**Product: benchtop dispensing robot, three axes, two syringes**

**Who and why**
- Small assembly shops put beads of glue, grease or sealant on trays of parts by hand. They want the same bead every time.
- We are a specialist maker and sell through dealers, who install the robot, train the user and service it with hand tools.
- Volume: 300 a year.

**Work**
- Travel 300 x 300 mm, and 80 mm in height.
- Speed 500 mm/s level, 200 mm/s upright.
- Payload 10 kg on the table, 5 kg on the head.
- Repeatability 0.02 mm on each axis.
- Customers' trays hold parts at 70 mm pitch. The two needles fill every second part together, so they stand 140 mm apart. The user can correct this by 2 mm each way, and their level by 1 mm each way.
- Parts 70 mm tall pass under the raised needles.

**Syringes**
- Standard 10 ml barrels with Luer lock.
- Air up to 0.5 MPa, set separately for each syringe by the customer's controllers.
- Refilled many times a shift, without tools.

**Size**
- Within 600 mm wide, everything that moves included.
- Within 750 mm deep, rear plugs and lines included.
- Within 600 mm high, free lines not counted.
- At most 40 kg without work; two people lift it onto the bench.

**Safety and supply**
- 230 V mains, at most 300 W.
- Emergency stop in reach from the front in every position. After a stop nothing drops, dispensing ends, and releasing the button starts nothing.
- Gaps that close between head and frame follow ISO 13854 for fingers.

**Connections**
- Our 36-way teaching pendant, a PC by 9-way serial plug, and the customer's line by 25-way plug.

**Service**
- The dealer can reach the table's guides to clean and grease them without taking the bridge off.

---

**What the brief loads onto each axis**

Moving masses, partly estimated:
- Table: 4 kg of plates and 10 kg of work, 14 kg.
- Lifting slide with its tools: 2 kg, and 5 kg payload, 7 kg or 69 N.
- Whole head: 3.3 kg more, 10.3 kg.

**1. The table moves in Y, and a fixed bridge carries the head.**
- A moving gantry would carry bridge, X drive and head, about 18 kg against 14 kg.
- A single arm loses on stiffness. With one section and length, an end load bends it FL³/3EI, against FL³/48EI at the middle of a simply supported beam: 16 times as much.
- The moving table costs depth, but the base is only 590 mm deep.

**2. Finger room sets the bridge width.** A finger needs 25 mm, and a hard stop takes 5 mm more; with 26 at each side it would leave only 21. Stroke 300, carriage 84 and 30 at each side make 444 mm between the columns. Two 32 mm columns bring the bridge to 508 and the base to 512.

**3. Ball screws, not belts.**
- A 20-tooth pulley of 3 mm pitch moves 60 mm a turn. A full motor step is then 0.3 mm, and 110 N needs 110 × 0.060 / 2π = 1.05 N m.
- A screw of 20 mm lead gives 0.1 mm a step, which the driver divides further. At 90 % efficiency, 0.4 N m gives 2π × 0.9 × 0.4 / 0.020 = 113 N.
- 500 mm/s is 25 turns a second.

| Axis | Needed | Given |
|---|---|---|
| Y | move 14 kg | 110 N, up to 7.9 m/s² before friction and rotor inertia |
| X | move 10.3 kg | 110 N, up to 10.7 m/s² likewise |
| Z | hold 69 N | 120 N running, 180 N peak |

Y and X share motor (1.2 N m stepper), screw (12 x 20), housing, nut bracket and end support. Z has a 10 x 10 screw and a 0.65 N m stepper.

**4. Z needs a brake.** Without power the load turns its screw back with at most 69 × 0.010 / 2π = 0.11 N m. The spring-applied brake holds 0.3 N m.

**5. Guides are chosen for stiffness.**
- Y: size 15 rails, blocks 100 x 110 apart. With 100 N on a corner of the jig, the worst block carries 25 + 72 + 48 = 145 N; it is rated 4.61 kN.
- X: size 12 rails hang under the beam, 86 apart. The needles are 152 ahead of the front rail, so 69 N loads that rail with 69 × 238 / 86 = 191 N, shared by two blocks rated 2.84 kN each.
- Z: size 9 rails, four blocks, 44 apart in height. The needles are 101 ahead of the screw, which carries the weight, so 69 N loads each pair with 69 × 101 / 44 = 158 N; a block is rated 1.86 kN.
- On each axis one rail lies against a shoulder, and the other is set parallel to it.

**6. A fixed cover runs through the table.** Bellows would use up stroke as they fold. Instead, a steel cover passes through a window between saddle and table. Its skirts run in grooves in the saddle. With jig, table and cover off, rails and screw lie open from above.

**7. The base is one ribbed aluminium casting.** Deck and outer walls hold about 2.3 million mm³: 6.2 kg in A356, 16.6 kg in iron. Iron would take the robot from 35 to over 45 kg. Sand casting suits 300 a year. It asks for 5 mm side walls and deck, 1° of draft, rounded roots, and spare metal on the column pads and drive seats.

**8. The valve sits on the syringe.** In the base, a metre of tube with a 2.5 mm bore would add 4.9 ml of air to each shot, half a barrel. Above the barrel the way is a few centimetres. Air at 0.5 MPa pushes with 0.5 × π/4 × 15.6² = 96 N.

**9. Refilling is one thread.** The barrel drops into a sleeve, which screws up into its block (M24 x 1) by hand until a ring stops it. Valve and air line stay on.

**10. One needle sets the pitch, the other the level.** The right holder slides 2.5 mm each way against a micrometer, the left one 1.5 mm each way on a jack screw. Each is clamped from the front.

**11. Stop circuit.** The mushroom button has two opening contacts into a safety relay. It cuts the motors' 36 V and the 24 V of brake and valves. Only a separate key closes the relay again. The button stands at the front end of its strip, ahead of the keys. At the rear end the right needle would come to about 28 mm from its centre, seen from above, and down to 20 mm over it.

**12. Moving lines hang in free loops.** An arm behind the beam clips the head cable, two valve cables and two air tubes. This saves a cable chain, but the loops rise to about 660 mm.

**How the pieces are made**
- Sand cast and milled: base.
- Extruded 6063, sawn and milled: columns, beam, Z body. The sections bring hollow cells, and the columns their bolt ports.
- Milled 6061 plate: saddle, table, jig, carriage, slide, tool plate, holders, barrel blocks, valve bodies, and the drives' housings, nut brackets and end supports.
- Turned 6061: sleeves, height rings, air caps.
- Laser-cut sheet, folded where needed: tray, covers, head back, button strip, cable arm, retainers, flags, guard, lids.
- Coiled: the return spring.
- Five circuit boards of three kinds.
- Bought: motors, screws, rails, bearings, couplings, sensors, bumpers, supplies, relay, switches, sockets, valves and syringes.

**Order of assembly**
1. Build each drive aside, with bearings, screw, coupling and motor.
2. Fit Y rails and Y drive to the base, then shims, saddle, cover and table.
3. Dowel and bolt on the columns.
4. Build beam and head on the bench, rails upward, so that the screws under the beam are driven in the open.
5. Bolt the beam on. It turns on the left column's dowel until it is square to Y.
6. Fit beam cover, cable arm, tool plate, dispensing units, jig and button strip.
7. Wire the tray, plug in the base's leads with the tray down, lift it in and add the feet.

**Check against the brief**

| Target | Verdict |
|---|---|
| Travel 300 x 300 x 80 | met: the nuts have 302, 302 and 82 mm between their bumpers |
| 500 and 200 mm/s with payload | to be tested: motor torque at 25 and 20 turns a second |
| Payload 10 and 5 kg | guides and forces suffice; bridge stiffness to be tested |
| Repeatability 0.02 mm | to be tested; steps are counted, without encoders |
| Needle pitch and level | met: 140 ± 2.5 and ± 1.5 mm |
| Parts 70 mm tall | met: 81.5 mm over the jig, with the left needle set lowest |
| 10 ml barrels, separate air, refill without tools | met: two air ways, and sleeves turned by hand; seal at 0.5 MPa to be tested |
| Width 600 | met: 525, with the micrometer at the right end of X |
| Depth 750 | met: about 670 with the robot's own lines; the mains and 25-way plugs have over 170 behind the rear panel |
| Height 600 | met: about 520, at the head cable's plug |
| 40 kg | 35 kg estimated, to be weighed |
| 230 V, 300 W | supplies give 250 W, about 294 W drawn at 85 %; to be tested |
| Emergency stop always in reach | met: its centre is 59 mm from the front edge, and the head stays some 160 mm behind the button |
| Nothing drops, dispensing ends, no restart | met by the circuit; to be tested |
| Finger gaps | met at the columns: 30 mm, and 25 in a hard stop, if tests confirm the bumpers' squeeze; the right needle stays at least 30 mm higher than the keys and the programme switch; missed over the Y cover with the table at the rear: 26 mm under the left needle set lowest, but down to 21 in a hard stop |
| Connections | met: 36-way and 9-way sockets in front, 25-way at the rear |
| Greasing the table's guides | met: hex keys take off jig, table and cover; the bridge stays on |

**Trade-offs and open points**
- Neither needle covers the whole 288 mm jig in X. Together they do.
- The needles stop 3 mm above the jig, so thinner work needs packing. The left one, set lowest, stops at 1.5 mm. A hard run into the lower bumper may still bend a needle: the squeeze must be worked out, and a stiffer bumper chosen if they touch.
- In a full-speed crash the loaded table's 14 kg bring 1.75 J. Stopped in 3.3 mm of bumper, they push with up to 2 × 1.75 / 0.0033 = 1,060 N, which puts about 220 MPa into the neck of the nut bracket. 6061-T6 yields at about 240 MPa, so the neck must grow longer along the screw, and then be tested.
- The saddle is only 2.5 mm thick under the cover's skirts. 100 N at the jig's side bends it there with about 15 MPa.
- A hand leaning on the Y cover can press its skirts onto the saddle, 1.5 mm below. Its sheet must be made thicker before release.
- The programme switch takes the rear end of the button strip, where the right needle can come to about 30 mm from its middle, seen from above. It is to be set only with the robot at rest; the strip still needs a sign that says so.

**To be done next**

The needles must stand 4 mm higher on the slide, for 131.5 + 4 - 110.5 = 25 mm over the Y cover in a hard stop. The jig must grow 4 mm thicker with them, so that they still stop 3 mm above it. This holds up the release; until then, hands must stay off the Y cover while the robot runs.

design.py (build123d, millimetres) builds the pieces and their assembly, and ends with product, the parts list, where each made piece names the folder of its shop programs. Its other words: bodies: what moves as one, the first standing still; joins: how the copies of a body hold; joints: a tree, each at 0 in the pose drawn; couples: gears, screws, belts and cables; cables: drawn only; order: each copy with the way it comes from, and how far; show: about six seconds of the product at work; carries: the load of its use; yearly: how many are made in a year; spec: the ratings, loads, sizes and flows of such a product; drives: what moves each axis; tools: tool points with their payload; unit: two parts of one bought reducer or screw. Part 1 of 4:

FILE: design.py
"""Three-axis bench dispensing robot: table (Y), bridge with head (X), lifting slide (Z) and two dispensing units."""

import math
from dataclasses import dataclass
from functools import cache
from types import SimpleNamespace as Sizes

from build123d import *


# ---------------------------------------------------------------- axes
XY_STROKE, Z_STROKE = 300, 80
TABLE_Y, TABLE_AHEAD = 155, 10  # middle of the table; stroke left toward the front
HEAD_X = -145
X_HOME = -XY_STROKE / 2
Y_HOME = TABLE_Y - TABLE_AHEAD + XY_STROKE

# ---------------------------------------------------------------- base
BASE_W, BASE_D, RIM_Z, DECK_Z = 512, 590, 12, 94
NOSE_R, EDGE_R, DRAFT = 20, 4, 1
WALL, END_WALL, CAST_STOCK, ROOT_R, PAD_ROOT_R = 5, 8, 2.5, 2.5, 2
RECESS_W, RECESS_Z, RECESS_DEPTH = 396, 55, 13
REAR_BAY, REAR_BAY_Z = (52, 204), 70
RIB_YS, RIB_Z = (262, 390, 504), 63
WELL_W, WELL_Y, LEDGE_Z = 140, (57, 535), (72, 81.5)  # well for the Y rails
TROUGH_W, TROUGH_Y, FLOOR_Z = 68, (75, 577), (20, 26)  # trough for the Y screw
PAD_Z, PAD_UNDER_Z, BOLT_SEAT_Z = 95, 81, 83  # under the columns
FOOT_X, FOOT_Y, FOOT_BOSS, FOOT_D, FOOT_H = 235, 24, 9, 30, 15
SIDE_BOSS_X, SIDE_BOSS_YS, FLOOR_BOSS_YS, BOSS_D, SPOT_D = 241, (262, 524), (150, 330), 14, 18
DECK_SCREW_XS, DECK_SCREW_Y, DECK_SPOT = (-208, -84, 84, 208), 520, (10, 1)
RAIL_SEAT_R, POCKET_R, LEAD_WINDOW_R = 5.5, 7.5, 9.5
LEAD_WINDOWS = [(-50, -28, 552, 574, 68), (-50, -28, 440, 462, 46)]  # x, x, y, y, top: motor and sensor leads

# ---------------------------------------------------------------- tray and panels
TRAY_T, TRAY_W, TRAY_R, PANEL_LAP = 1.5, 495, 10, 6  # 3 or more clear of the cast walls all round
TRAY_Z = FOOT_H + TRAY_T
REAR_Y = BASE_D - RECESS_DEPTH
PORT_Z, PENDANT_X, SERIAL_X, POWER_X = 37, -138, -65, 147
ROCKER_CUT = (13, 19.2)
REAR_Z, FAN_X, HEAD_PORT_X, VALVE_PORT_X, VALVE_PORT_ZS, AIR_X, IO_X, INLET_X = 45, -80, -128, -158, (34, 56), -186, 90, 168
FAN, FAN_T, FAN_PITCH = 40, 10, 32
INLET_CUT, INLET_PITCH, MANIFOLD_PITCH = (27.5, 32), 40, 30
PENDANT = Sizes(flange=(68, 15.5), shell=(47, 11), rear=(47, 11), pitch=59.7)  # 36-way ribbon socket, IEEE 1284-B
DSUB_9 = Sizes(flange=(30.8, 12.5), shell=(16.3, 7.9), rear=(19.3, 10.7), pitch=25)  # IEC 60807-3
DSUB_25 = Sizes(flange=(53, 12.5), shell=(38.4, 7.9), rear=(41.3, 10.7), pitch=47)  # IEC 60807-3
PORT_ROOM, PORT_REAR, PORT_R, PORT_SLANT = (1.2, 0.7), 4.5, 2.5, 10  # a cut-out is so much larger than the rear shell that passes it
SOCKET_FLAT, SOCKET_TURNS = 7.5, (90, 135)  # the head cable's sockets lie in D-holes; their plugs point these ways
INTAKES, INTAKE_SLOT, INTAKE_PITCH, INTAKE_COUNT = (((-150, 42), 0), ((212, 150), 90)), (26, 2), 5, 21  # middle and turn of each field; none lies under mains
BOOT_T, BOOT_STRETCH, SWITCH_BOOT, INLET_BOOT = 2, 1.06, (8.5, 34), (16, 44)  # from and to, behind the panel
# A screw that enters a supply deeper than screw_in can touch live parts.
MOTOR_SUPPLY = Sizes(at=(125, 350), size=(215, 115, 30), holes=(150, 50), m=4, screw_in=4, ends=9)
CONTROL_SUPPLY = Sizes(at=(115, 150), size=(99, 82, 30), holes=(74, 62), m=3, screw_in=2, ends=5)
TERMINAL_PITCH, TERMINAL_L, TERMINAL_Z = 9.5, 17, (17, 25)  # the covered terminal strip of a supply
RELAY = Sizes(at=(215, 330), size=(40, 80, 32), pitch=92)
FILTER = Sizes(at=(110, 515), size=(44, 50, 28), pitch=62)
EARTH_AT, STUD_L, STUD_FLANGE, LUG_T, TOOTHED_T, EARTH_NUT_H = (200, 520), 16, (5.5, 0.8), 0.8, {3: 0.6, 4: 0.8}, 3.2
EAR_T, FLANGE_T, PANEL_NUT_H, VALVE_PORT_HOLE = 2, 3, 2.5, 10.2  # of relay and filter; of inlet and manifold
BOARD_X, BOARD_T, BOARD_LIFT, BOARD_EDGE = -150, 1.6, 8, 5
BOARD_Z = FOOT_H + BOARD_LIFT
MOTION_BOARD = Sizes(size=(130, 90), corner=2, ys=(110,), plugs=dict(power=(55, -14), pendant=(-20, -38), serial=(25, -38), keys=(57, 12), steps=(-57, 0), io=(0, 38)))
IO_BOARD = Sizes(size=(130, 110), corner=2, ys=(235,), plugs=dict(power=(56, -26), bus=(0, -48), user=(0, 48), x_home=(-58, 24), y_home=(58, 24), head=(-58, 0), valves=(-58, -24), fan=(58, 2)))
DRIVER_BOARD = Sizes(size=(76, 54), corner=2, ys=(335, 400, 465), plugs=dict(power=(30, 0), steps=(-31, 0), motor=(0, 20)))

# ---------------------------------------------------------------- button strip
STRIP_X, STRIP_Y, STRIP_W, STRIP_T = 225, (33, 250), 34, 2
STOP_Y, SELECTOR_Y, KEY_Y, KEY_PITCH, KEY_SIZE = 59, 222, 94, 31, (24, 18)  # the stop button stands in front, away from the needles
KEY_YS = [KEY_Y + k * KEY_PITCH for k in range(4)]
PANEL_HOLE, SELECTOR_CUT, STOP_HEAD_D, STOP_HEAD_Z = 16.2, (20, 22), 29, (8, 22)
STRIP_WINDOW, PANEL_NOTCH = (STRIP_X - 13, STRIP_X + 13, 43, 238), (9, 2)  # the notch keeps a button from turning

# ---------------------------------------------------------------- guides and drives
Y_RAIL = Sizes(w=15, h=10, length=456, pitch=40, count=12, sink=4.5, top=16, gap=4, block=(42.1, 32), steel=26.7, holes=(20, 25), deep=4)
X_RAIL = Sizes(w=12, h=8, length=400, pitch=25, count=16, sink=4.5, top=13, gap=3, block=(34.7, 27), steel=21.7, holes=(15, 20), deep=3.5)
Z_RAIL = Sizes(w=9, h=6.5, length=165, pitch=20, count=8, sink=3.5, top=10, gap=2, block=(28.9, 20), steel=18.9, holes=(10, 15), deep=3)
Y_GAUGE, Y_BLOCKS, Y_RAIL_Y, Y_SEAT_Z = 100, 110, 296, 80
X_GAUGE, X_BLOCKS = 86, 48
Z_GAUGE, Z_BLOCKS, Z_RAIL_Z, Z_BLOCK_Z = 52, 44, 344.5, 385
SHOULDER, RAIL_FLOAT = 1.5, 0.5  # one rail lies against its shoulder, the other is set parallel to it
# A drive runs along x from the shoulder of its screw; its seat lies below, the driven plate above.
LONG = Sizes(seat=30, top=28, width=57, length=62, reach=38, screw=12, lead=20, thread=360, bearing=(10, 26, 8), spacer=2, lock=5, end=8, coupling=(25, 30), coupling_x=-56,
             motor=56.4, motor_l=56, motor_pitch=47.14, pilot=38.1, pilot_h=1.6, shaft=6.35, shaft_l=21, room=30, window=(-54, -20, 24), retainer=(44, 30), retainer_holes=(34, 18),
             nut=(24, 30), flange=(40, 30, 10), nut_circle=32, nut_angle=45, nut_m=4, bracket=(42, -25, 26), neck=10, neck_l=10, heel=16, bumpers=20, foot_m=5, foot_xs=(-42, -10), foot_y=22, dowel_x=-26)
SHORT = Sizes(seat=23, top=24, width=42, length=48, reach=37.5, screw=10, lead=10, thread=122, bearing=(8, 19, 6), spacer=1.5, lock=4, end=6, coupling=(19, 22), coupling_x=-40,
              motor=42.3, motor_l=60, motor_pitch=31, pilot=22, pilot_h=2, shaft=5, shaft_l=20, room=21, window=(-42, -16, 16), retainer=(38, 22), retainer_holes=(29, 12),
              nut=(20, 20), flange=(36, 22, 6), nut_circle=28, nut_angle=30, nut_m=3, bracket=(40, -20, 21), neck=30, neck_l=20, heel=0, bumpers=0, foot_m=4, foot_xs=(-40, -17), foot_y=8, dowel_x=-28.5)
SHIM = 0.5  # under each screw of a nut bracket's neck, picked to 0.02 so that the nut runs in line with its screw
# Two bumpers at each end of X and Y take the 2.3 J of a loaded axis at full speed in 3.3 of squeeze; Z has one at each end.
BUMPER_D, BUMPER_H, OVERRUN, OVERTRAVEL = 12, 9, 1, 5  # past the range: until a bumper is met, and until it has stopped a crash
HOME_GAP = BUMPER_H + OVERRUN  # from the housing to the nut bracket, at home
RETAINER_T, BRAKE_D, BRAKE_L, LEAD_IN = 4, 37, 20, 0.5
NIP = 0.3  # the fixed bearings stand out of their seat, so that the retainer clamps them and the screw has no end play
Z_MOTOR_THREAD, Z_MOTOR_SINK, Z_MOTOR_RELIEF = 4.5, 7, 4.2
SUPPORT_T, SUPPORT_W, SUPPORT_HOLES, SUPPORT_BUMPERS, FAR_BEARING = 10, 48, 32, 35, (8, 22, 7)
FAR_SEAT = FAR_BEARING[1] + 0.01
GUARD_T, GUARD_W, GUARD_SLOT, GUARD_HOLES, GUARD_HOLE_X, GUARD_KEY_SLOT = 1, 58, 11.5, 40, -10, (28, 5)
SENSOR_H, SENSOR_PITCH, SENSOR_HOLE_Z, SENSOR_STEP = 11, 19, 3.5, 4
FLAG_T, FLAG_W, FLAG_BLADE, FLAG_FOOT, FLAG_HOLE_YS, FLAG_RISE, FLAG_ROOM = 1, 6, 11.5, 20, (10, 16), 7.5, (7.5, 4)
NECK_XS, NECK_SINK, Z_NECK_HOLES, Z_NECK_X = (-11, 3.5), (9, 5), 18, 7
HEEL_Z = LONG.top + GUARD_T
Y_DRIVE_Y, X_DRIVE_X, Z_DRIVE_Y, Z_DRIVE_Z = 453, -128, 353, 380

# ---------------------------------------------------------------- table
SADDLE_W, SADDLE_D, SADDLE_T = 200, 190, 7
SADDLE_Z = Y_SEAT_Z + Y_RAIL.top
TABLE_Z, TUNNEL_W, TUNNEL_Z = 127, 177, 112
TABLE_GRID, TABLE_SCREW_PITCH, TABLE_DOWEL_Y = 50, 80, 40
JIG_W, JIG_D, JIG_T, JIG_Y, JIG_DOWEL_Y = 288, 206, 8, 2, 60
NEST_PITCH, NEST_GROOVE, NEST_SLOT, NEST_SLOT_Y, NEST_PIN_X, NEST_PIN_YS = 70, (3, 1), (28, 6, 2), -76, 28, (-94, -56, -34, 72, 94)
NEST_RECESS = (16, 2)  # for a finger, at each side of a nest
Y_COVER_W, Y_COVER_Y, Y_COVER_Z, Y_COVER_NOSE = 148, 26, 110.5, 13.5
Y_COVER_T, Y_COVER_BEND, Y_COVER_SKIRT, SKIRT_GROOVE = 1.5, 4, 10.5, (5, 4.5)  # the skirts bear a hand's 200 N
Y_COVER_POST_X, Y_COVER_POST_YS, POST_SCALLOP = 55, (45, 552), (6.5, 4)
Y_COVER_POSTS = [(x, y) for x in (-Y_COVER_POST_X, Y_COVER_POST_X) for y in Y_COVER_POST_YS]

# ---------------------------------------------------------------- bridge
BRIDGE_W, BRIDGE_Y, BRIDGE_D, BRIDGE_Z, COVER_T = 508, 388, 118, (262, 336), 1.2
BEAM_Y = BRIDGE_Y + BRIDGE_D / 2
COLUMN_W, COLUMN_R, GROOVE_PITCH, GROOVE = 32, 1.5, 40, (6, 1)
COLUMN_X = (BRIDGE_W - COLUMN_W) / 2
PROFILE_WALL, COLUMN_WEB, PORT_BOSS, BOLT_PITCH, DOWEL_OFFSET, COLUMN_STEP = 3.5, 7, 15, 88, 10, 1.6
BEAM_Z, BEAM_L, CHANNEL_W, BEAM_FLOOR, BEAM_ROOF, LAND_W, LAND_Z, LAND_STOCK = 273, 504, 64, 8, 5, 52, 328, 1
BEAM_D, BEAM_TOP = BRIDGE_D - 2 * COVER_T, BRIDGE_Z[1] - COVER_T
BEAM_RELIEF, BEAM_RAMP = 0.6, 2  # above the cable arm's foot the beam's sides stand back, so that the coated cover slips over
BEAM_SCREW_Z = 275  # the X blocks run behind anything lower
BEAM_REAR_SCREW_XS, BEAM_REAR_Z, SQUARING_HOLE = (-180, 0, 180), 277, 5
ARM_X, ARM_W, ARM_T, ARM_END, ARM_Z, ARM_FOOT_Z, ARM_SCREWS = -116, 60, 2, 614, (262, 320), 286, 40  # the cable arm behind the beam
CLIP_Z, CLIP_PITCH, CLIP_DS, CLIP_W, CLIP_T, CLIP_EAR = 310, 16, (12, 10), 10, 1.2, 8  # P-clips for the four thin lines and for the head cable
CARRIAGE_T, CARRIAGE_W, CARRIAGE_ARM, CARRIAGE_FRONT, Z_NUT_ROOM = 12, 84, 76, 318, (38, 4)  # it stops 30 short of a column; a hard stop leaves 25, a finger gap to ISO 13854
CARRIAGE_TOP = BEAM_Z - X_RAIL.top

# ---------------------------------------------------------------- head
HEAD_W, HEAD_Y, HEAD_Z, HEAD_T = 80, (300, 387), (256, 511), 1.5
BROW_Z, BROW_DEPTH, BROW_SCREW, NOTCH_W, NOTCH_Z = 475, 26, 8, 45, 360
CLINCH_HOLE = 5.4  # for a self-clinching nut M4
VENT, VENT_PITCH, VENT_COUNT, VENT_Z, VENT_ANGLE = (12, 3), (12, 11), 4, 394, -48
Z_BODY_W, Z_BODY_BACK, Z_CHANNEL_W, Z_LAND_W, Z_VOID = HEAD_W - 2 * HEAD_T, 384, 43, 36, (9, 347, 373)
Z_BODY_TOP = Z_DRIVE_Z + SHORT.length
SLIDE_BACK = Z_DRIVE_Y - SHORT.reach - SHOULDER
Z_SEAT_Y, Z_LAND_Y = SLIDE_BACK + Z_RAIL.top, Z_DRIVE_Y + SHORT.seat
SLIDE_W, SLIDE_Z, SLIDE_T, SLIDE_R, BOSS_W, BOSS_Z = 75, (344, NOTCH_Z + Z_STROKE + OVERTRAVEL), 10, 5.5, 42, (268, 354)
HEAD_BACK_Z, HEAD_BACK_T, HEAD_SOCKET_AT, Z_SENSOR_LEAD = 340, 3, (-26, 492), (369.5, 382.5)
HEAD_SIDE_SCREWS, HEAD_BACK_SCREWS = [(340, 290), (340, 415)], [(x, z) for x in (-30, 30) for z in (352, 418)]
Z_FOOT_SCREWS, Z_FOOT_DOWELS, Z_BUMPER_Y = [(x, y) for x in (-30, 30) for y in (340, 378.5)], [(-12, 380), (12, 380)], 327.5

# ---------------------------------------------------------------- tool plate and dispensing units
PLATE_Y, PLATE_T, STEM_W, PLATE_Z, BAR_Z, PLATE_R = 288, 8, 43, (254, 356), 300, 3.5
WING_X, WING_Z, CHIN, CHIN_HOLE_Z = (44, 97), (258, 326), (28, 242), 250
STEM_WINDOW_W, STEM_WINDOWS, BAR_WINDOW = 15, ((313, 344), (270, 299)), (24, 40, 270, 289)
PLATE_HOLES, PLATE_SCREW_ZS, PLATE_SPARE_ZS = 28, (350, 331, 276), (340.5, 304, 291)
UNIT_X, UNIT_Y = 70, 252  # a unit's origin lies on its needle
HOLDER_W, HOLDER_T, HOLDER_Z = 56, 10, (258, 328)
HOLDER_BACK = PLATE_Y - UNIT_Y
HOLDER_FRONT = HOLDER_BACK - HOLDER_T
KNOB_AT, CLAMP_AT, MICROMETER_Z, MICROMETER_LOCK_X, JACK_X = (20, 270), (-19, 266), 317, 21, -21
PIN_D, PIN_PITCH, GUIDE_W, GUIDE_DEPTH, GUIDE_Z = 4, 40, 4.02, 7, 290  # a holder slides on two pins of the tool plate
PITCH_TRAVEL, LEVEL_TRAVEL, ANVIL_X, ANVIL_SLOT_W, BALL_D, PLUG_L = 5, 3, 8, 4.3, 4.5, 6
SPRING = Sizes(wire=0.7, outer=4.5, coils=22, free=34, fitted=24)  # 20 N, and 15 to 25 over the travel
BLOCK_W, BLOCK_FRONT, BLOCK_Z, BLOCK_BORE, BLOCK_SCREWS, VALVE_SCREW_Y, SET_SCREW_Z = 28, -17, (333, 346), 23, 18, 18.5, 337
BLOCK_BACK, BLOCK_SINK = HOLDER_FRONT + SHOULDER, 4.5  # the block stands on a ledge of its holder
SLEEVE_THREAD, BLOCK_THREAD_L, EAR_TURN, EAR_ROOM, EAR_ROOM_Z = (24, 1), 7.5, 45, 0.5, 342  # the barrel's ears pass the thread in two keyways
VALVE_W, VALVE_Y, VALVE_TOP, ELBOW_Z, VALVE_SOCKET_Y = 24, (-13, 25), 470, 402, 6
VALVE_ROOM, VALVE_ROOM_R, OUTLET_Z, SOLENOID_SCREWS, LID_T, LID_Z, LID_SCREW_ZS = (18, 7, 372, 456), 5.5, 395, (9.6, 387), 1.5, (361, 469), (366, 463)
SLEEVE_D, SLEEVE_Z, SLEEVE_CONE, SIGHT_W, SIGHT_Z, RING_D = 28, (240, 328), (21, 10), 3.5, (283, 320), 27
SLEEVE_BORE, SLEEVE_NOSE, SLEEVE_RELIEF, RING_SEAT, RING_GRIP = 19, 12, (22.6, 2), 24.5, 0.04
RING_H, RING_BORE = BLOCK_Z[0] - SLEEVE_Z[1], RING_SEAT - RING_GRIP
BARREL_D, BARREL_BORE, BARREL_L, BARREL_FLANGE, EAR_R, NEEDLE_Z = 18.4, 15.6, 92, (31, 21, 1.5), 4.5, 218  # 10 ml barrel, Luer lock ISO 80369-7
CAP_FLANGE, CAP_FLATS, CAP_PLUG, CAP_NOSE, CAP_GROOVE, CAP_STUD, CAP_RELIEF, CAP_BORE = 3, 19, (15.4, 12.5), 14.6, (12.4, 2.65, 6.5), (8, 9), (6.2, 2), 3
CUSHION, CUSHION_SQUEEZE = (15, 20, 3), 0.5  # a rubber washer under the cap holds the barrel in its cone with 55 N
BARREL_Z = BLOCK_Z[1] - CAP_FLANGE - CUSHION[2] + CUSHION_SQUEEZE
BARREL_END, SLEEVE_TOP = BARREL_Z - BARREL_L, BARREL_Z - BARREL_FLANGE[2] - 0.5
SLIP = 0.05  # taken off a shaft that slides into its bore
EDGE_BREAK = 0.2  # on the cut edges of covers and tray
BUSH_GRIP = 0.4  # a rubber bush is so much wider than its hole


# ================================================================ holes and other features
COARSE = {3: 0.5, 4: 0.7, 5: 0.8, 6: 1, 8: 1.25}
CLEAR = {3: 3.4, 4: 4.5, 5: 5.5, 8: 9}
HEAD_ROOM = {3: 6, 4: 8, 5: 10, 8: 15}
POINT = math.tan(math.radians(31))  # a drill's point, as a share of its radius
DOWEL_FIT = 0.02  # under size where the pin is pressed in, over size where it locates
SLOT_PLAY = 0.5  # each way, along the slot for a second dowel


@dataclass(frozen=True)
class Holes:
    """Like holes, entered from one side. points are the two coordinates across that side's axis, in the order x, y, z."""

    name: str
    side: str
    level: float
    points: list
    d: float
    depth: float
    blind: bool = False
    thread: tuple = ()  # diameter, pitch, depth
    sink: tuple = ()  # counterbore: diameter, depth
    reamed: bool = False
    cone: float = 0  # countersink

    @property
    def way(self):
        return Vector(*((self.side[1] == a) * int(self.side[0] + "1") for a in "XYZ"))

    def mouths(self, below=0):
        k = "XYZ".index(self.side[1])
        return [Vector(*p[:k], self.level, *p[k:]) - self.way * below for p in self.points]

    def places(self, below=0):
        return [Plane(p, z_dir=self.way).location for p in self.mouths(below)]

    def seats(self):
        """Where the heads of its screws bear."""
        return self.places(self.sink[1] if self.sink else 0)

    def slots(self):
        """The second dowel hole of each pair is drawn out in line with the first, to take up an error in their distance: the ends of its middle line."""
        pairs = [(Vector(a), Vector(b)) for a, b in zip(self.points[::2], self.points[1::2])]
        return [[tuple(b + (b - a).normalized() * s * SLOT_PLAY)[:2] for s in (-1, 1)] for a, b in pairs]

    def backs(self, beyond=0):
        """Where its nuts bear."""
        return [Plane(p, z_dir=-self.way).location for p in self.mouths(self.depth + beyond)]


def clearance(name, side, level, points, m, depth, sunk=0):
    return Holes(name, side, level, points, CLEAR[m], depth, sink=(HEAD_ROOM[m], sunk) if sunk else ())


def countersunk(name, side, level, points, m, depth):
    return Holes(name, side, level, points, CLEAR[m], depth, cone=round(2.24 * m, 2))  # ISO 10642


def tapped(name, side, level, points, m, depth, blind=True, pitch=None):
    pitch = pitch or COARSE[m]
    return Holes(name, side, level, points, round((m - pitch) * 10 + 0.01) / 10, depth + blind * math.ceil(3 * pitch), blind, (m, pitch, depth))


def dowel_holes(name, side, level, points, d, depth, blind=True, tight=True):
    return Holes(name, side, level, points, round(d - DOWEL_FIT if tight else d + DOWEL_FIT, 2), depth, blind, reamed=True)


def cut_holes(*groups):
    """Takes the holes out of the part that is being built."""
    for h in groups:
        r = h.d / 2
        if h.thread:
            wall = [(h.thread[0] / 2, 0), (h.thread[0] / 2, -h.thread[2])] + [(r, -h.thread[2]), (r, -h.depth)] * (h.depth > h.thread[2])
        elif h.sink:
            wall = [(h.sink[0] / 2, 0), (h.sink[0] / 2, -h.sink[1]), (r, -h.sink[1]), (r, -h.depth)]
        elif h.cone:
            wall = [(h.cone / 2, 0), (r, r - h.cone / 2), (r, -h.depth)]
        elif h.reamed:
            wall = [(r + 0.3, 0), (r, -0.3), (r, -h.depth)]
        else:
            wall = [(r, 0), (r, -h.depth)]
        with Locations(*h.places()):
            add(turned([(0, 0), *wall, (0, -h.depth - h.blind * r * POINT)]), mode=Mode.SUBTRACT)


def cut_slots(h):
    """Takes the slots of upright dowel holes out of the part that is being built."""
    with BuildSketch(plan(h.level)) as slots:
        for middle, (_, end) in zip(h.points[1::2], h.slots()):
            SlotCenterPoint(middle, end, h.d)
    extrude(slots.sketch, h.depth, -h.way, mode=Mode.SUBTRACT)


def turned(profile):
    """The solid that (radius, z) points give about z."""
    return Solid.revolve(Face(Wire.make_polygon([(r, 0, z) for r, z in profile])), 360, Axis.Z)


def seat_bore(d, depth, at, both_ends=False):
    """A bore with a lead-in, from the place at along its -z."""
    far = [(d / 2, LEAD_IN - depth), (d / 2 + LEAD_IN, -depth)] if both_ends else [(d / 2, -depth)]
    with Locations(at):
        add(turned([(0, 0), (d / 2 + LEAD_IN, 0), (d / 2, -LEAD_IN), *far, (0, -depth)]), mode=Mode.SUBTRACT)


def grid(dx, dy, x=0, y=0):
    return [(x + i * dx / 2, y + j * dy / 2) for i in ((-1, 1) if dx else (0,)) for j in ((-1, 1) if dy else (0,))]


def row(pitch, count, middle=0):
    return [middle + (k - (count - 1) / 2) * pitch for k in range(count)]


def span(a0, a1, b0, b1, r=0, mode=Mode.ADD):
    """A rectangle of the open sketch, given by its edges."""
    with Locations(((a0 + a1) / 2, (b0 + b1) / 2)):
        RectangleRounded(abs(a1 - a0), abs(b1 - b0), r, mode=mode) if r else Rectangle(abs(a1 - a0), abs(b1 - b0), mode=mode)


def slab(x0, x1, y0, y1, z0, z1, mode=Mode.ADD):
    """A block of the open part, given by its faces."""
    with Locations(((x0 + x1) / 2, (y0 + y1) / 2, (z0 + z1) / 2)):
        Box(abs(x1 - x0), abs(y1 - y0), abs(z1 - z0), mode=mode)


def mirrored(half):
    """An outline that is symmetric about its second axis, from its right half."""
    return [*half, *[(-a, b) for a, b in reversed(half)]]


def plan(z):
    return Plane.XY.offset(z)


def facing(y):
    """The upright plane at y, with x and z as its axes; it looks toward the front."""
    return Plane.XZ.offset(-y)


def across(x):
    return Plane.YZ.offset(x)


def folded(corners, t, radii):
    """The section of a sheet whose outside follows the corners anticlockwise, with these outside radii."""
    points = [Vector(p) for p in corners]
    inward = [Vector(0, 0, 1).cross((b - a).normalized()) for a, b in zip(points, points[1:])]
    inner = [p + (m + n) * (t / (1 + m.dot(n))) for p, m, n in zip(points, [inward[0], *inward], [*inward, inward[-1]])]
    face = Face(Wire.make_polygon([*points, *reversed(inner)]))
    for line, less in ((inner, t), (points, 0)):
        for p, r in zip(line[1:-1], radii):
            face = face.fillet_2d(r - less, [face.vertices().sort_by_distance(p)[0]])
    return face


def break_edges(sheet, t, size):
    """Chamfers the open sheet part wherever a skin meets a cut face, which is no wider than t. Size 0 leaves it as the laser cuts it."""
    if size:
        cut = [face for face in sheet.faces() if face.area < t * sum(edge.length for edge in face.edges()) / 2]
        rims = {edge for face in cut for edge in face.edges()}
        chamfer([edge for skin in sheet.faces() if skin not in cut for edge in skin.edges() if edge in rims], size)


def d_shape(wide, high, r=PORT_R):
    """The outline of a D-sub shell; wide is taken over its rounded corners."""
    corner = wide / 2 + r / math.tan(math.radians(45 - PORT_SLANT / 2)) - r
    with BuildSketch() as shape:
        Polygon(*mirrored([(corner - high * math.tan(math.radians(PORT_SLANT)), -high / 2), (corner, high / 2)]), align=None)
        fillet(shape.vertices(), r)
    return shape.sketch


def d_hole(turn):
    """A panel hole whose flat keeps a socket from turning."""
    with BuildSketch() as hole:
        Circle(PANEL_HOLE / 2)
        span(-PANEL_HOLE, -SOCKET_FLAT - 0.15, -PANEL_HOLE, PANEL_HOLE, mode=Mode.SUBTRACT)
    return hole.sketch.rotate(Axis.Z, turn)


def toward(x=0, y=0, z=0, way=(0, 0, 1), up=None):
    """A place whose z points along way."""
    return Plane((x, y, z), x_dir=up, z_dir=way).location


FRONT, BACK, LEFT, RIGHT, DOWN = (0, -1, 0), (0, 1, 0), (-1, 0, 0), (1, 0, 0), (0, 0, -1)
LOW = (Align.CENTER, Align.CENTER, Align.MIN)
HIGH = (Align.CENTER, Align.CENTER, Align.MAX)


# ================================================================ drives (X and Y share theirs)
def nut_points(d):
    return grid(d.nut_circle * math.cos(math.radians(d.nut_angle)), d.nut_circle * math.sin(math.radians(d.nut_angle)))


def sensor_z(d):
    return -d.retainer[1] / 2 - SENSOR_H - 0.5


def flag_z(d):
    return sensor_z(d) + FLAG_RISE


def foot_points(d):
    return [(x, y) for x in d.foot_xs for y in (-d.foot_y, d.foot_y)]


def housing_holes(d):
    holes = Sizes(
        retainer=tapped("retainer screws", "+X", 0, grid(*d.retainer_holes), 3, 7),
        sensor=tapped("sensor screws", "+X", -SENSOR_STEP, grid(SENSOR_PITCH, 0, 0, sensor_z(d) + SENSOR_HOLE_Z), 3, 6),
        flag=Holes("flag's overtravel", "+X", -SENSOR_STEP, [(0, flag_z(d))], *FLAG_ROOM, blind=True),
        bumper=tapped("bumpers", "+X", 0, grid(d.bumpers, 0, 0, d.retainer[1] / 2 + BUMPER_D / 2 + 0.5), 4, 7.5),
        feet=tapped("foot screws", "-Z", -d.seat, foot_points(d), d.foot_m, 12 if d is LONG else 8),
        dowels=dowel_holes("dowels", "-Z", -d.seat, grid(0, 2 * d.foot_y, d.dowel_x), 4, 7))
    if d is LONG:
        holes.motor = tapped("motor screws", "-X", -d.length, grid(d.motor_pitch, d.motor_pitch), 4, 11)
        holes.guard = tapped("guard screws", "+Z", d.top, grid(0, GUARD_HOLES, GUARD_HOLE_X), 3, 7)
    else:  # this motor's flange is tapped, so its screws pass through the housing
        holes.motor = Holes("motor screws", "-X", -d.length, grid(d.motor_pitch, d.motor_pitch), Z_MOTOR_RELIEF, d.length / 2 + 1)
        holes.motor_heads = clearance("motor screws", "+X", 0, holes.motor.points, 3, d.length / 2 + 1, Z_MOTOR_SINK)
    return holes


def drive_housing(d):
    """Holds the fixed bearing pair, and the motor on its pilot; the coupling is reached through the window."""
    _, outside, wide = d.bearing
    with BuildPart() as housing:
        with BuildSketch(across(-d.length)):
            span(-d.width / 2, d.width / 2, -d.seat, d.top)
        extrude(amount=d.length)
        with BuildSketch(across(0)):  # the sensor lies in a step, where the nut bracket cannot strike it
            span(-d.width / 2, d.width / 2, -d.seat, -d.retainer[1] / 2)
        extrude(amount=-SENSOR_STEP, mode=Mode.SUBTRACT)
        seat_bore(outside, 2 * wide - NIP, toward(way=RIGHT))
        seat_bore(d.pilot + 0.05, 3, toward(-d.length, way=LEFT))  # NEMA pilot
        with BuildSketch(across(-d.length)):
            Circle(d.room / 2)
        extrude(amount=d.length - 2 * wide - d.spacer, mode=Mode.SUBTRACT)
        with BuildSketch(across(0)):
            Circle(outside / 2 - 1.5)  # the shoulder bears on the outer ring only
        extrude(amount=-d.length, mode=Mode.SUBTRACT)
        with BuildSketch(plan(d.top)):
            span(d.window[0], d.window[1], -d.window[2] / 2, d.window[2] / 2, 5.5)
        extrude(amount=-d.top, mode=Mode.SUBTRACT)
        cut_holes(*vars(housing_holes(d)).values())
    return housing.part


def retainer_holes(d):
    return countersunk("screws", "+X", RETAINER_T, grid(*d.retainer_holes), 3, RETAINER_T)


def bearing_retainer(d):
    with BuildPart() as retainer:
        with BuildSketch(across(0)):
            RectangleRounded(*d.retainer, 3)
            Circle(d.bearing[1] / 2 - 1.5, mode=Mode.SUBTRACT)
        extrude(amount=RETAINER_T)
        cut_holes(retainer_holes(d))
    return retainer.part


def bracket_holes(d):
    length, top = d.nut[1], d.reach - SHIM
    holes = Sizes(
        nut=tapped("nut screws", "+X", length, nut_points(d), d.nut_m, 3 * d.nut_m - 1),
        flag=tapped("flag screws", "-X", 0, [(y, flag_z(d)) for y in FLAG_HOLE_YS], 3, 6))
    if d is LONG:
        holes.heel = tapped("plate screw in the heel", "+Z", top, [(NECK_XS[0], 0)], 5, top - HEEL_Z, blind=False)
        holes.neck = tapped("plate screw in the neck", "+Z", top, [(NECK_XS[1], 0)], 5, 10)
    else:
        holes.neck = tapped("plate screws", "+Z", top, grid(0, Z_NECK_HOLES, Z_NECK_X), 4, 9)
    return holes


def nut_bracket(d):
    """The long drives' neck has a heel that reaches back over the housing, so that the carriage stays narrow."""
    wide, low, high = d.bracket
    with BuildPart() as bracket:
        with BuildSketch(across(0)):
            span(-wide / 2, wide / 2, low, high)
        extrude(amount=d.nut[1])
        with BuildSketch(facing(0)):
            span(0, d.neck_l, high, d.reach - SHIM)
            if d.heel:
                span(-d.heel, 0, HEEL_Z, d.reach - SHIM)
        extrude(amount=d.neck / 2, both=True)
        seat_bore(d.nut[0] + 0.02, d.nut[1], toward(d.nut[1], way=RIGHT))
        cut_holes(*vars(bracket_holes(d)).values())
    return bracket.part


def make_drive_housing():
    return drive_housing(LONG)


def make_z_housing():
    return drive_housing(SHORT)


def make_bearing_retainer():
    return bearing_retainer(LONG)


def make_z_retainer():
    return bearing_retainer(SHORT)


def make_nut_bracket():
    return nut_bracket(LONG)


def make_z_nut_bracket():
    return nut_bracket(SHORT)


SUPPORT = Sizes(
    feet=tapped("foot screws", "-Z", -LONG.seat, grid(0, SUPPORT_HOLES, SUPPORT_T / 2), 5, 12),
    guard=tapped("guard screws", "+Z", LONG.top, grid(0, GUARD_HOLES, SUPPORT_T / 2), 3, 7),
    bumper=tapped("bumpers", "-X", 0, grid(SUPPORT_BUMPERS, 0), 4, SUPPORT_T, blind=False))


def make_end_support():
    """The far bearing floats in its bore."""
    with BuildPart() as support:
        with BuildSketch(across(0)):
            span(-SUPPORT_W / 2, SUPPORT_W / 2, -LONG.seat, LONG.top)
        extrude(amount=SUPPORT_T)
        seat_bore(FAR_SEAT, SUPPORT_T, toward(way=LEFT))
        cut_holes(*vars(SUPPORT).values())
    return support.part


FLAG_HOLES = clearance("screws", "-X", -FLAG_T, [(y, 0) for y in FLAG_HOLE_YS], 3, FLAG_T)


def make_home_flag():
    with BuildPart() as flag:
        with BuildSketch():
            add(folded([(-FLAG_BLADE, -FLAG_T / 2), (0, -FLAG_T / 2), (0, FLAG_FOOT)], FLAG_T, [2 * FLAG_T]))
        extrude(amount=FLAG_W / 2, both=True)
        cut_holes(FLAG_HOLES)
    return flag.part


GUARD_SCREWS = clearance("screws", "+Z", LONG.top + GUARD_T, housing_holes(LONG).guard.points + [(LONG.thread + x, y) for x, y in SUPPORT.guard.points], 3, GUARD_T)


def make_screw_guard():
    """Shuts the beam's channel; only the neck of the nut bracket passes, and a key to the coupling."""
    with BuildPart() as guard:
        with BuildSketch(plan(LONG.top)):
            span(-LONG.length, LONG.thread + SUPPORT_T, -GUARD_W / 2, GUARD_W / 2, 2)
            span(HOME_GAP - LONG.heel - OVERTRAVEL - 2, HOME_GAP + XY_STROKE + LONG.neck_l + OVERTRAVEL + 2, -GUARD_SLOT / 2, GUARD_SLOT / 2, 2, Mode.SUBTRACT)
            with Locations(*grid(0, 0.64 * LONG.coupling[0], LONG.coupling_x + LONG.coupling[1] / 2)):
                SlotOverall(*GUARD_KEY_SLOT, mode=Mode.SUBTRACT)
        extrude(amount=GUARD_T)
        cut_holes(GUARD_SCREWS)
    return guard.part


Y_DRIVE = toward(0, Y_DRIVE_Y, SADDLE_Z - LONG.reach, up=FRONT)
X_DRIVE = toward(X_DRIVE_X, BEAM_Y, CARRIAGE_TOP + LONG.reach, DOWN, RIGHT)
Z_DRIVE = toward(HEAD_X, Z_DRIVE_Y, Z_DRIVE_Z, FRONT, DOWN)
Y_NUT_AT, X_NUT_AT = HOME_GAP + Y_HOME - TABLE_Y, HOME_GAP + HEAD_X - X_HOME  # nut brackets, along their screws
LONG_FEET = foot_points(LONG) + [(LONG.thread + x, y) for x, y in SUPPORT.feet.points]
LONG_DOWELS = housing_holes(LONG).dowels.points


# ================================================================ base
LEAN = math.tan(math.radians(DRAFT))
FEET = grid(2 * FOOT_X, BASE_D - 2 * FOOT_Y, 0, BASE_D / 2)
SIDE_BOSSES = [(x, y) for x in (-SIDE_BOSS_X, SIDE_BOSS_X) for y in SIDE_BOSS_YS]
FLOOR_BOSSES = [(0, y) for y in FLOOR_BOSS_YS]
COLUMN_BOLTS = grid(2 * COLUMN_X, BOLT_PITCH, 0, BEAM_Y)
BOND_AT, BOND_SEAT = (COLUMN_X, BEAM_Y), (COLUMN_X - 10, COLUMN_X + 10, BEAM_Y - 26, BEAM_Y + 10)  # the earth lug lies on bare metal under the right column
DECK_SCREWS = [(x, DECK_SCREW_Y) for x in DECK_SCREW_XS]
STRIP_SCREWS = [(STRIP_X, STRIP_Y[0] + 5), (STRIP_X, STRIP_Y[1] - 5)]
Y_DRIVE_SEAT = SADDLE_Z - LONG.reach - LONG.seat
Y_DRIVE_PADS = [(-27, 27, Y_DRIVE_Y, Y_DRIVE_Y + LONG.length), (-24, 24, Y_DRIVE_Y - LONG.thread - SUPPORT_T - 1, Y_DRIVE_Y - LONG.thread + 1)]
COLUMN_PADS = [(x - COLUMN_W / 2, x + COLUMN_W / 2, BRIDGE_Y, BRIDGE_Y + BRIDGE_D) for x in (-COLUMN_X, COLUMN_X)]
Y_RAIL_SEATS = [(TROUGH_W / 2 - 8, (Y_GAUGE + Y_RAIL.w) / 2), (-(Y_GAUGE + Y_RAIL.w) / 2 - RAIL_FLOAT, 8 - TROUGH_W / 2)]
Y_RAIL_SEAT_Y = (Y_RAIL_Y - Y_RAIL.length / 2 - 6, Y_RAIL_Y + Y_RAIL.length / 2 + 6)
FOOT_SEATS = [(x - 17, x + 17, y - 17, y + 17) for x, y in FEET]
BASE = Sizes(
    rails=tapped("Y rail screws", "+Z", Y_SEAT_Z, [(x, y) for x in row(Y_GAUGE, 2) for y in row(Y_RAIL.pitch, Y_RAIL.count, Y_RAIL_Y)], 3, Y_SEAT_Z - LEDGE_Z[0], blind=False),
    bolts=clearance("column bolts", "+Z", PAD_Z, COLUMN_BOLTS, 8, PAD_Z - PAD_UNDER_Z),
    dowels=dowel_holes("column dowels", "+Z", PAD_Z, grid(2 * (COLUMN_X - DOWEL_OFFSET), BOLT_PITCH, 0, BEAM_Y), 4, 7, tight=False),
    leads=Holes("X leads", "+Z", PAD_Z, [(-COLUMN_X, BEAM_Y)], 18, PAD_Z - PAD_UNDER_Z),
    earth=tapped("earth screw", "+Z", PAD_Z, [BOND_AT], 4, PAD_Z - PAD_UNDER_Z, blind=False),
    posts=clearance("Y cover's standoffs", "+Z", DECK_Z, Y_COVER_POSTS, 4, WALL),
    strip=tapped("button strip screws", "+Z", DECK_Z, STRIP_SCREWS, 3, WALL, blind=False),
    spare=tapped("accessory holes", "+Z", DECK_Z, DECK_SCREWS, 4, WALL, blind=False),
    spots=Holes("seats for their blanking screws", "+Z", DECK_Z, DECK_SCREWS, *DECK_SPOT),
    bolt_seats=Holes("seats of the column bolts", "-Z", PAD_UNDER_Z, COLUMN_BOLTS, SPOT_D, BOLT_SEAT_Z - PAD_UNDER_Z),
    tray_seats=Holes("seats of the tray", "-Z", RIM_Z, SIDE_BOSSES + FLOOR_BOSSES, SPOT_D + 2, TRAY_Z - RIM_Z),
    feet=tapped("feet", "-Z", TRAY_Z, FEET, 8, 22),
    sides=tapped("tray screws at the sides", "-Z", TRAY_Z, SIDE_BOSSES, 4, 10),
    middle=tapped("tray screws under the trough", "-Z", TRAY_Z, FLOOR_BOSSES, 4, FLOOR_Z[1] - TRAY_Z, blind=False),
    drive=clearance("Y drive screws", "-Z", FLOOR_Z[0], [(y, Y_DRIVE_Y - x) for x, y in LONG_FEET], 5, Y_DRIVE_SEAT - FLOOR_Z[0], 2),
    drive_dowels=dowel_holes("Y drive dowels", "-Z", FLOOR_Z[0], [(y, Y_DRIVE_Y - x) for x, y in LONG_DOWELS], 4, Y_DRIVE_SEAT - FLOOR_Z[0], blind=False, tight=False))


def base_hull(side, end, top, nose, edge):
    """The base's drafted outside, or with walls the room in it."""
    lean = (top - RIM_Z) * LEAN
    with BuildPart() as hull:
        with BuildSketch(across(0)) as flank:
            Polygon((end, RIM_Z), (BASE_D - end, RIM_Z), (BASE_D - end - lean, top), (end + lean, top), align=None)
            fillet(flank.vertices().group_by(Axis.Y)[-1].sort_by(Axis.X)[0], nose)
        extrude(amount=BASE_W, both=True)
        with BuildSketch(facing(0)):
            Polygon(*mirrored([(BASE_W / 2 - side, RIM_Z), (BASE_W / 2 - side - lean, top)]), align=None)
        extrude(amount=-BASE_D, mode=Mode.INTERSECT)
        fillet([e for e in hull.edges() if e.center().Z > RIM_Z + 1 and (abs(e.center().X) > 1 or e.center().Y > BASE_D / 2)], edge)
    return hull.part


def corners(solid, z, quarters):
    """The level edges at height z round which the solid fills so many quarters: 1 at an outside corner, 3 at an inside one."""
    def filled(edge):
        side = edge.tangent_at(0.5).cross(Axis.Z.direction)
        return sum(solid.is_inside(edge.position_at(0.5) + side * a + (0, 0, b)) for a, b in grid(1, 1))

    return [edge for edge in solid.edges() if all(abs(v.Z - z) < 0.01 for v in edge.vertices()) and filled(edge) == quarters]


@cache
def base_room():
    """The room under the deck, less the trough, ribs and bosses that stand in it."""
    ceiling = DECK_Z - WALL
    with BuildPart() as room:
        add(base_hull(WALL, END_WALL, ceiling, NOSE_R - WALL, EDGE_R))
        with BuildSketch(plan(LEDGE_Z[0])):
            span(-WELL_W / 2 - WALL, WELL_W / 2 + WALL, WELL_Y[0] - WALL, WELL_Y[1] + WALL, 10)
        extrude(amount=DECK_Z - LEDGE_Z[0], taper=-DRAFT, mode=Mode.SUBTRACT)
        with BuildSketch(plan(FLOOR_Z[0])):
            span(1 - TROUGH_W / 2 - WALL, TROUGH_W / 2 + WALL - 1, TROUGH_Y[0] - WALL + 1, BASE_D + 10, 10)
        extrude(amount=DECK_Z - FLOOR_Z[0], taper=-DRAFT, mode=Mode.SUBTRACT)
        for y in RIB_YS:
            with BuildSketch(plan(RIB_Z)):
                span(-BASE_W / 2, BASE_W / 2, y - 2, y + 2)
            extrude(amount=DECK_Z - RIB_Z, taper=-DRAFT, mode=Mode.SUBTRACT)
        for s in (-1, 1):
            with BuildSketch(plan(PAD_UNDER_Z)):  # a pad runs on to the rear side boss, which it feeds as the casting freezes
                span(s * (COLUMN_X - COLUMN_W / 2), s * BASE_W / 2, RIB_YS[1], SIDE_BOSS_YS[1])
            extrude(amount=DECK_Z - PAD_UNDER_Z, taper=-DRAFT, mode=Mode.SUBTRACT)
        for x, y in FEET:
            with BuildSketch(plan(TRAY_Z - CAST_STOCK)):
                span(x - math.copysign(FOOT_BOSS, x), x + math.copysign(30, x), y + math.copysign(FOOT_BOSS, BASE_D / 2 - y), y - math.copysign(30, BASE_D / 2 - y), 8)
            extrude(amount=DECK_Z, taper=-DRAFT, mode=Mode.SUBTRACT)
        for x, y in SIDE_BOSSES:
            with BuildSketch(plan(TRAY_Z - CAST_STOCK)):
                with Locations((x + math.copysign(BOSS_D / 2, x), y)):
                    SlotCenterToCenter(BOSS_D, BOSS_D - 3)
            extrude(amount=DECK_Z, taper=-DRAFT, mode=Mode.SUBTRACT)
        with Locations(*[(x, y, TRAY_Z - CAST_STOCK) for x, y in FLOOR_BOSSES]):
            Cone(BOSS_D / 2, BOSS_D / 2 + 1, FLOOR_Z[1] - TRAY_Z, align=LOW, mode=Mode.SUBTRACT)
        fillet(corners(room.part, ceiling, 1) + corners(room.part, LEDGE_Z[0], 1), ROOT_R)
        beside_walls = [edge for edge in room.edges() if abs(edge.center().X) > SIDE_BOSS_X + BOSS_D / 2 and RIB_YS[2] < edge.center().Y < SIDE_BOSS_YS[1]]
        roots = [edge for edge in beside_walls if abs(edge.tangent_at().Z) > 0.99]  # of rib and boss, under the pad's end
        fillet(corners(room.part, PAD_UNDER_Z, 1) + roots, PAD_ROOT_R)
    return room.part


BASE_BAYS = [(-RECESS_W / 2, RECESS_W / 2, -1, END_WALL + 3, RECESS_Z)] + [(s * REAR_BAY[0], s * REAR_BAY[1], BASE_D - END_WALL - 3, BASE_D + 1, REAR_BAY_Z) for s in (-1, 1)]


@cache
def base_block():
    """All of the casting that is formed from above: deck, nose, column pads, rail well and trough."""
    with BuildPart() as block:
        add(base_hull(0, 0, DECK_Z, NOSE_R, EDGE_R))
        for pad in COLUMN_PADS:
            with BuildSketch(plan(DECK_Z - WALL)):
                span(*pad, 2)
            extrude(amount=PAD_Z + CAST_STOCK - DECK_Z + WALL, taper=DRAFT)
        with BuildSketch(plan(DECK_Z)):
            span(-WELL_W / 2, WELL_W / 2, *WELL_Y, 5)
        extrude(amount=LEDGE_Z[1] - DECK_Z, taper=DRAFT, mode=Mode.SUBTRACT)
        with BuildSketch(plan(DECK_Z)):
            span(-TROUGH_W / 2, TROUGH_W / 2, *TROUGH_Y, 6)
        extrude(amount=FLOOR_Z[1] - DECK_Z, taper=DRAFT, mode=Mode.SUBTRACT)
        fillet(corners(block.part, LEDGE_Z[1], 3) + corners(block.part, FLOOR_Z[1], 3), ROOT_R)
        for pad in Y_DRIVE_PADS:
            with BuildSketch(plan(FLOOR_Z[1])):
                span(*pad, 3)
            extrude(amount=Y_DRIVE_SEAT + CAST_STOCK - FLOOR_Z[1], taper=3 * DRAFT)
        fillet(corners(block.part, FLOOR_Z[1], 3), PAD_ROOT_R)
    return block.part


@cache
def base_casting():
    with BuildPart() as casting:
        add(base_block())
        add(base_room(), mode=Mode.SUBTRACT)
        for x0, x1, y0, y1, top in BASE_BAYS:
            with BuildSketch(plan(RIM_Z)):
                span(x0, x1, y0, y1)
            extrude(amount=top - RIM_Z, taper=DRAFT, mode=Mode.SUBTRACT)
    return casting.part


def make_base():
    with BuildPart() as base:
        add(base_casting())
        slab(-BASE_W, BASE_W, 0, BASE_D, PAD_Z, PAD_Z + 5, Mode.SUBTRACT)
        for pad in Y_DRIVE_PADS:
            slab(*pad, Y_DRIVE_SEAT, Y_DRIVE_SEAT + 5, Mode.SUBTRACT)
        with BuildSketch(plan(Y_SEAT_Z)):
            for seat in Y_RAIL_SEATS:
                span(*seat, *Y_RAIL_SEAT_Y, RAIL_SEAT_R)
        extrude(amount=SHOULDER + 1, mode=Mode.SUBTRACT)
        with BuildSketch(plan(DECK_Z)):
            span(*STRIP_WINDOW, POCKET_R)
        extrude(amount=-WALL, mode=Mode.SUBTRACT)
        with BuildSketch(plan(TRAY_Z)):
            for seat in FOOT_SEATS:
                span(*seat, POCKET_R)
        extrude(amount=RIM_Z - TRAY_Z, mode=Mode.SUBTRACT)
        with BuildSketch(plan(BOLT_SEAT_Z)):
            span(*BOND_SEAT, LEAD_WINDOW_R)
        extrude(amount=RIM_Z - BOLT_SEAT_Z, mode=Mode.SUBTRACT)
        for *window, top in LEAD_WINDOWS:
            with BuildSketch(plan(top)):
                span(*window, LEAD_WINDOW_R)
            extrude(amount=FLOOR_Z[0] - top, mode=Mode.SUBTRACT)
        cut_slots(BASE.dowels)
        cut_holes(*vars(BASE).values())
    return base.part


def board_points(board):
    return grid(board.size[0] - 2 * BOARD_EDGE, board.size[1] - 2 * BOARD_EDGE)


def supply_points(supply):
    return grid(*reversed(supply.holes), *supply.at)


BOARD_POSTS = [(BOARD_X + x, at + y) for b in (MOTION_BOARD, IO_BOARD, DRIVER_BOARD) for at in b.ys for x, y in board_points(b)]
VALVE_PORTS = [(VALVE_PORT_X, z) for z in VALVE_PORT_ZS]
TRAY = Sizes(
    feet=clearance("feet", "-Z", FOOT_H, FEET, 8, TRAY_T),
    screws=clearance("tray screws", "-Z", FOOT_H, SIDE_BOSSES + FLOOR_BOSSES, 4, TRAY_T),
    motor_supply=clearance("36 V supply", "-Z", FOOT_H, supply_points(MOTOR_SUPPLY), 4, TRAY_T),
    control_supply=clearance("24 V supply", "-Z", FOOT_H, supply_points(CONTROL_SUPPLY), 3, TRAY_T),
    posts=Holes("board standoffs", "-Z", FOOT_H, BOARD_POSTS, 4.2, TRAY_T),
    drive_access=Holes("access to the Y drive's screws", "-Z", FOOT_H, BASE.drive.points, 11, TRAY_T),
    modules=clearance("relay and filter", "-Z", FOOT_H, grid(0, RELAY.pitch, *RELAY.at) + grid(0, FILTER.pitch, *FILTER.at), 3, TRAY_T),
    pendant=clearance("pendant socket", "-Y", RECESS_DEPTH, grid(PENDANT.pitch, 0, PENDANT_X, PORT_Z), 3, TRAY_T),
    serial=clearance("serial socket", "-Y", RECESS_DEPTH, grid(DSUB_9.pitch, 0, SERIAL_X, PORT_Z), 3, TRAY_T),
    io=clearance("IO socket", "+Y", REAR_Y, grid(DSUB_25.pitch, 0, IO_X, REAR_Z), 3, TRAY_T),
    inlet=clearance("mains inlet", "+Y", REAR_Y, grid(INLET_PITCH, 0, INLET_X, REAR_Z), 3, TRAY_T),
    manifold=clearance("air manifold", "+Y", REAR_Y, grid(0, MANIFOLD_PITCH, AIR_X, REAR_Z), 3, TRAY_T),
    fan=clearance("fan", "+Y", REAR_Y, grid(FAN_PITCH, FAN_PITCH, FAN_X, REAR_Z), 3, TRAY_T),
    valves=Holes("valve sockets", "+Y", REAR_Y, VALVE_PORTS, VALVE_PORT_HOLE, TRAY_T))


def port_cut(port):
    return d_shape(port.rear[0] + PORT_ROOM[0], port.rear[1] + PORT_ROOM[1])

def make_chassis_tray(edge_break=EDGE_BREAK):
    """Floor, front panel and rear panels in one sheet."""
    bend, relief = 2 * TRAY_T, 2
    tabs = [(-RECESS_W / 2 - PANEL_LAP, RECESS_W / 2 + PANEL_LAP, RECESS_DEPTH, RECESS_Z)] + [(*sorted((s * (REAR_BAY[0] - PANEL_LAP), s * (REAR_BAY[1] + PANEL_LAP))), REAR_Y, REAR_BAY_Z) for s in (-1, 1)]
    with BuildPart() as tray:
        with BuildSketch(plan(FOOT_H)):
            span(-TRAY_W / 2, TRAY_W / 2, RECESS_DEPTH, REAR_Y, TRAY_R)
            for x0, x1, y, _ in tabs:
                span(x0 - relief, x1 + relief, y - bend - relief, y + bend + relief, relief, Mode.SUBTRACT)
            with Locations(*[Location(at, turn) for at, turn in INTAKES]):
                with GridLocations(INTAKE_PITCH, 0, INTAKE_COUNT, 1):
                    SlotOverall(*INTAKE_SLOT, rotation=90, mode=Mode.SUBTRACT)
        extrude(amount=TRAY_T)
        for x0, x1, y, top in tabs:
            corners = [(y, top + PANEL_LAP), (y, FOOT_H), (y + math.copysign(bend + relief, BASE_D / 2 - y), FOOT_H)]
            with BuildSketch(across(x0)):
                add(folded(corners if y < BASE_D / 2 else corners[::-1], TRAY_T, [bend]))
            extrude(amount=x1 - x0, dir=RIGHT)
        with BuildSketch(facing(RECESS_DEPTH)):
            for x, port in ((PENDANT_X, PENDANT), (SERIAL_X, DSUB_9)):
                with Locations((x, PORT_Z)):
                    add(port_cut(port))
            with Locations((POWER_X, PORT_Z)):
                Rectangle(*ROCKER_CUT)
        extrude(amount=-TRAY_T, mode=Mode.SUBTRACT)
        with BuildSketch(facing(REAR_Y)):
            with Locations((IO_X, REAR_Z)):
                add(port_cut(DSUB_25))
            with Locations((INLET_X, REAR_Z)):
                RectangleRounded(*INLET_CUT, 2)
            with Locations((HEAD_PORT_X, REAR_Z)):
                add(d_hole(SOCKET_TURNS[0]))
            for k, x in enumerate(row(6, 6, FAN_X)):  # fan grille
                with Locations((x, REAR_Z)):
                    SlotOverall((20, 32, 36)[min(k, 5 - k)], 4, rotation=90)
        extrude(amount=TRAY_T, mode=Mode.SUBTRACT)
        break_edges(tray, TRAY_T, edge_break)
        cut_holes(*vars(TRAY).values())
    return tray.part


STRIP_HOLES = clearance("screws", "+Z", STRIP_T, [(0, y) for _, y in STRIP_SCREWS], 3, STRIP_T)


def make_button_strip():
    with BuildPart() as strip:
        with BuildSketch():
            span(-STRIP_W / 2, STRIP_W / 2, *STRIP_Y, 1.5)
            with Locations(*[(0, y) for y in (*KEY_YS, STOP_Y)]):
                Circle(PANEL_HOLE / 2, mode=Mode.SUBTRACT)
                Rectangle(*PANEL_NOTCH, align=(Align.MIN, Align.CENTER), mode=Mode.SUBTRACT)
            with Locations((0, SELECTOR_Y)):
                Rectangle(*SELECTOR_CUT, mode=Mode.SUBTRACT)
        extrude(amount=STRIP_T)
        cut_holes(STRIP_HOLES)
    return strip.part


def board(sizes):
    with BuildPart() as bare:
        with BuildSketch():
            RectangleRounded(*sizes.size, sizes.corner)
            with Locations(*board_points(sizes)):
                Circle(3.2 / 2, mode=Mode.SUBTRACT)
        extrude(amount=BOARD_T)
    return bare.part


def make_motion_board():
    return board(MOTION_BOARD)


def make_io_board():
    return board(IO_BOARD)


def make_driver_board():
    return board(DRIVER_BOARD)


# ================================================================ table
def block_points(rail, along, gauge):
    """The tapped holes of the blocks, as (along, across)."""
    return [p for a, b in grid(along, gauge) for p in grid(*rail.holes, a, b)]


TABLE_FOOT_X = (SADDLE_W + TUNNEL_W) / 4
TABLE_SCREWS = [(x, y) for x in (-TABLE_FOOT_X, TABLE_FOOT_X) for y in row(TABLE_SCREW_PITCH, 3)]
TABLE_DOWELS = [(-TABLE_FOOT_X, -TABLE_DOWEL_Y), (TABLE_FOOT_X, TABLE_DOWEL_Y)]
SADDLE_TOP = SADDLE_Z + SADDLE_T
SKIRT_XS = row(Y_COVER_W - Y_COVER_T, 2)
SADDLE = Sizes(
    blocks=clearance("block screws", "+Z", SADDLE_TOP, [(x, y) for y, x in block_points(Y_RAIL, Y_BLOCKS, Y_GAUGE)], 3, SADDLE_T),
    neck=clearance("nut bracket screws", "+Z", SADDLE_TOP, [(0, Y_DRIVE_Y - Y_NUT_AT - x - TABLE_Y) for x in NECK_XS], 5, SADDLE_T),
    edge=dowel_holes("reference pins", "+Z", SADDLE_TOP, grid(0, Y_BLOCKS, (Y_GAUGE - Y_RAIL.block[1] - PIN_D) / 2), PIN_D, SADDLE_T, blind=False),
    table=tapped("table screws", "+Z", SADDLE_TOP, TABLE_SCREWS, 4, SADDLE_T, blind=False),
    dowels=dowel_holes("table dowels", "+Z", SADDLE_TOP, TABLE_DOWELS, 4, SADDLE_T, blind=False))


def make_saddle():
    """Rides on the four Y blocks, under the cover; two pins lie against the right pair. Grooves pass the cover's skirts, scallops clear its front standoffs"""
    radius, deep = POST_SCALLOP
    with BuildPart() as saddle:
        with BuildSketch(plan(SADDLE_Z)):
            Rectangle(SADDLE_W, SADDLE_D)
            with Locations(*grid(2 * Y_COVER_POST_X, 0, 0, deep - radius - SADDLE_D / 2)):
                Circle(radius, mode=Mode.SUBTRACT)
        extrude(amount=SADDLE_T)
        with BuildSketch(plan(SADDLE_TOP)):
            with Locations(*[(x, 0) for x in SKIRT_XS]):
                Rectangle(SKIRT_GROOVE[0], SADDLE_D)
        extrude(amount=-SKIRT_GROOVE[1], mode=Mode.SUBTRACT)
        cut_holes(*vars(SADDLE).values())
    return saddle.part


JIG_SCREWS = [(x, JIG_Y) for x in row(NEST_PITCH, 3)]
JIG_DOWELS = grid(NEST_PITCH, 0, 0, JIG_DOWEL_Y)
TABLE = Sizes(
    screws=clearance("saddle screws", "+Z", TABLE_Z, TABLE_SCREWS, 4, TABLE_Z - SADDLE_TOP, 5),
    grid=tapped("work grid", "+Z", TABLE_Z, [(x, y) for x in row(TABLE_GRID, 4) for y in row(TABLE_GRID, 4)], 4, 9),
    jig=tapped("jig screws", "+Z", TABLE_Z, JIG_SCREWS, 5, 9.5),
    jig_dowels=dowel_holes("jig dowels", "+Z", TABLE_Z, JIG_DOWELS, 5, 8),
    dowels=dowel_holes("saddle dowels", "-Z", SADDLE_TOP, TABLE_DOWELS, 4, 7, tight=False))


def make_table():
    """Bridges the Y cover, which passes through the tunnel."""
    with BuildPart() as table:
        with BuildSketch(facing(0)):
            span(-SADDLE_W / 2, SADDLE_W / 2, SADDLE_TOP, TABLE_Z)
            span(-TUNNEL_W / 2, TUNNEL_W / 2, SADDLE_TOP, TUNNEL_Z, mode=Mode.SUBTRACT)
        extrude(amount=SADDLE_D / 2, both=True)
        cut_slots(TABLE.dowels)
        cut_holes(*vars(TABLE).values())
    return table.part


JIG_TOP = TABLE_Z + JIG_T
NEST_XS = row(NEST_PITCH, 4)
JIG = Sizes(
    screws=clearance("table screws", "+Z", JIG_TOP, JIG_SCREWS, 5, JIG_T, 4),
    dowels=dowel_holes("dowels", "+Z", JIG_TOP, JIG_DOWELS, 5, JIG_T, blind=False, tight=False),
    recesses=Holes("finger recesses", "+Z", JIG_TOP, [(x, JIG_Y) for x in row(NEST_PITCH, len(NEST_XS) + 1)], *NEST_RECESS),
    pins=Holes("holes for work pins", "+Z", JIG_TOP, [(x + s * NEST_PIN_X, JIG_Y + y) for x in NEST_XS for s in (-1, 1) for y in NEST_PIN_YS], 4, 3, blind=True))


def make_jig_plate():
    """Four nests, each with holes for work pins, and a slot and two recesses to lift the work by."""
    with BuildPart() as jig:
        with BuildSketch(plan(TABLE_Z)):
            with Locations((0, JIG_Y)):
                RectangleRounded(JIG_W, JIG_D, 2)
        extrude(amount=JIG_T)
        with BuildSketch(plan(JIG_TOP)):
            with Locations(*JIG_SCREWS):
                Rectangle(NEST_GROOVE[0], JIG_D)
        extrude(amount=-NEST_GROOVE[1], mode=Mode.SUBTRACT)
        with BuildSketch(plan(JIG_TOP)):
            with Locations(*[(x, JIG_Y + NEST_SLOT_Y) for x in NEST_XS]):
                SlotOverall(*NEST_SLOT[:2])
        extrude(amount=-NEST_SLOT[2], mode=Mode.SUBTRACT)
        cut_slots(JIG.dowels)
        cut_holes(*vars(JIG).values())
    return jig.part


Y_COVER_SCREWS = clearance("screws", "+Z", Y_COVER_Z, Y_COVER_POSTS, 4, Y_COVER_T)
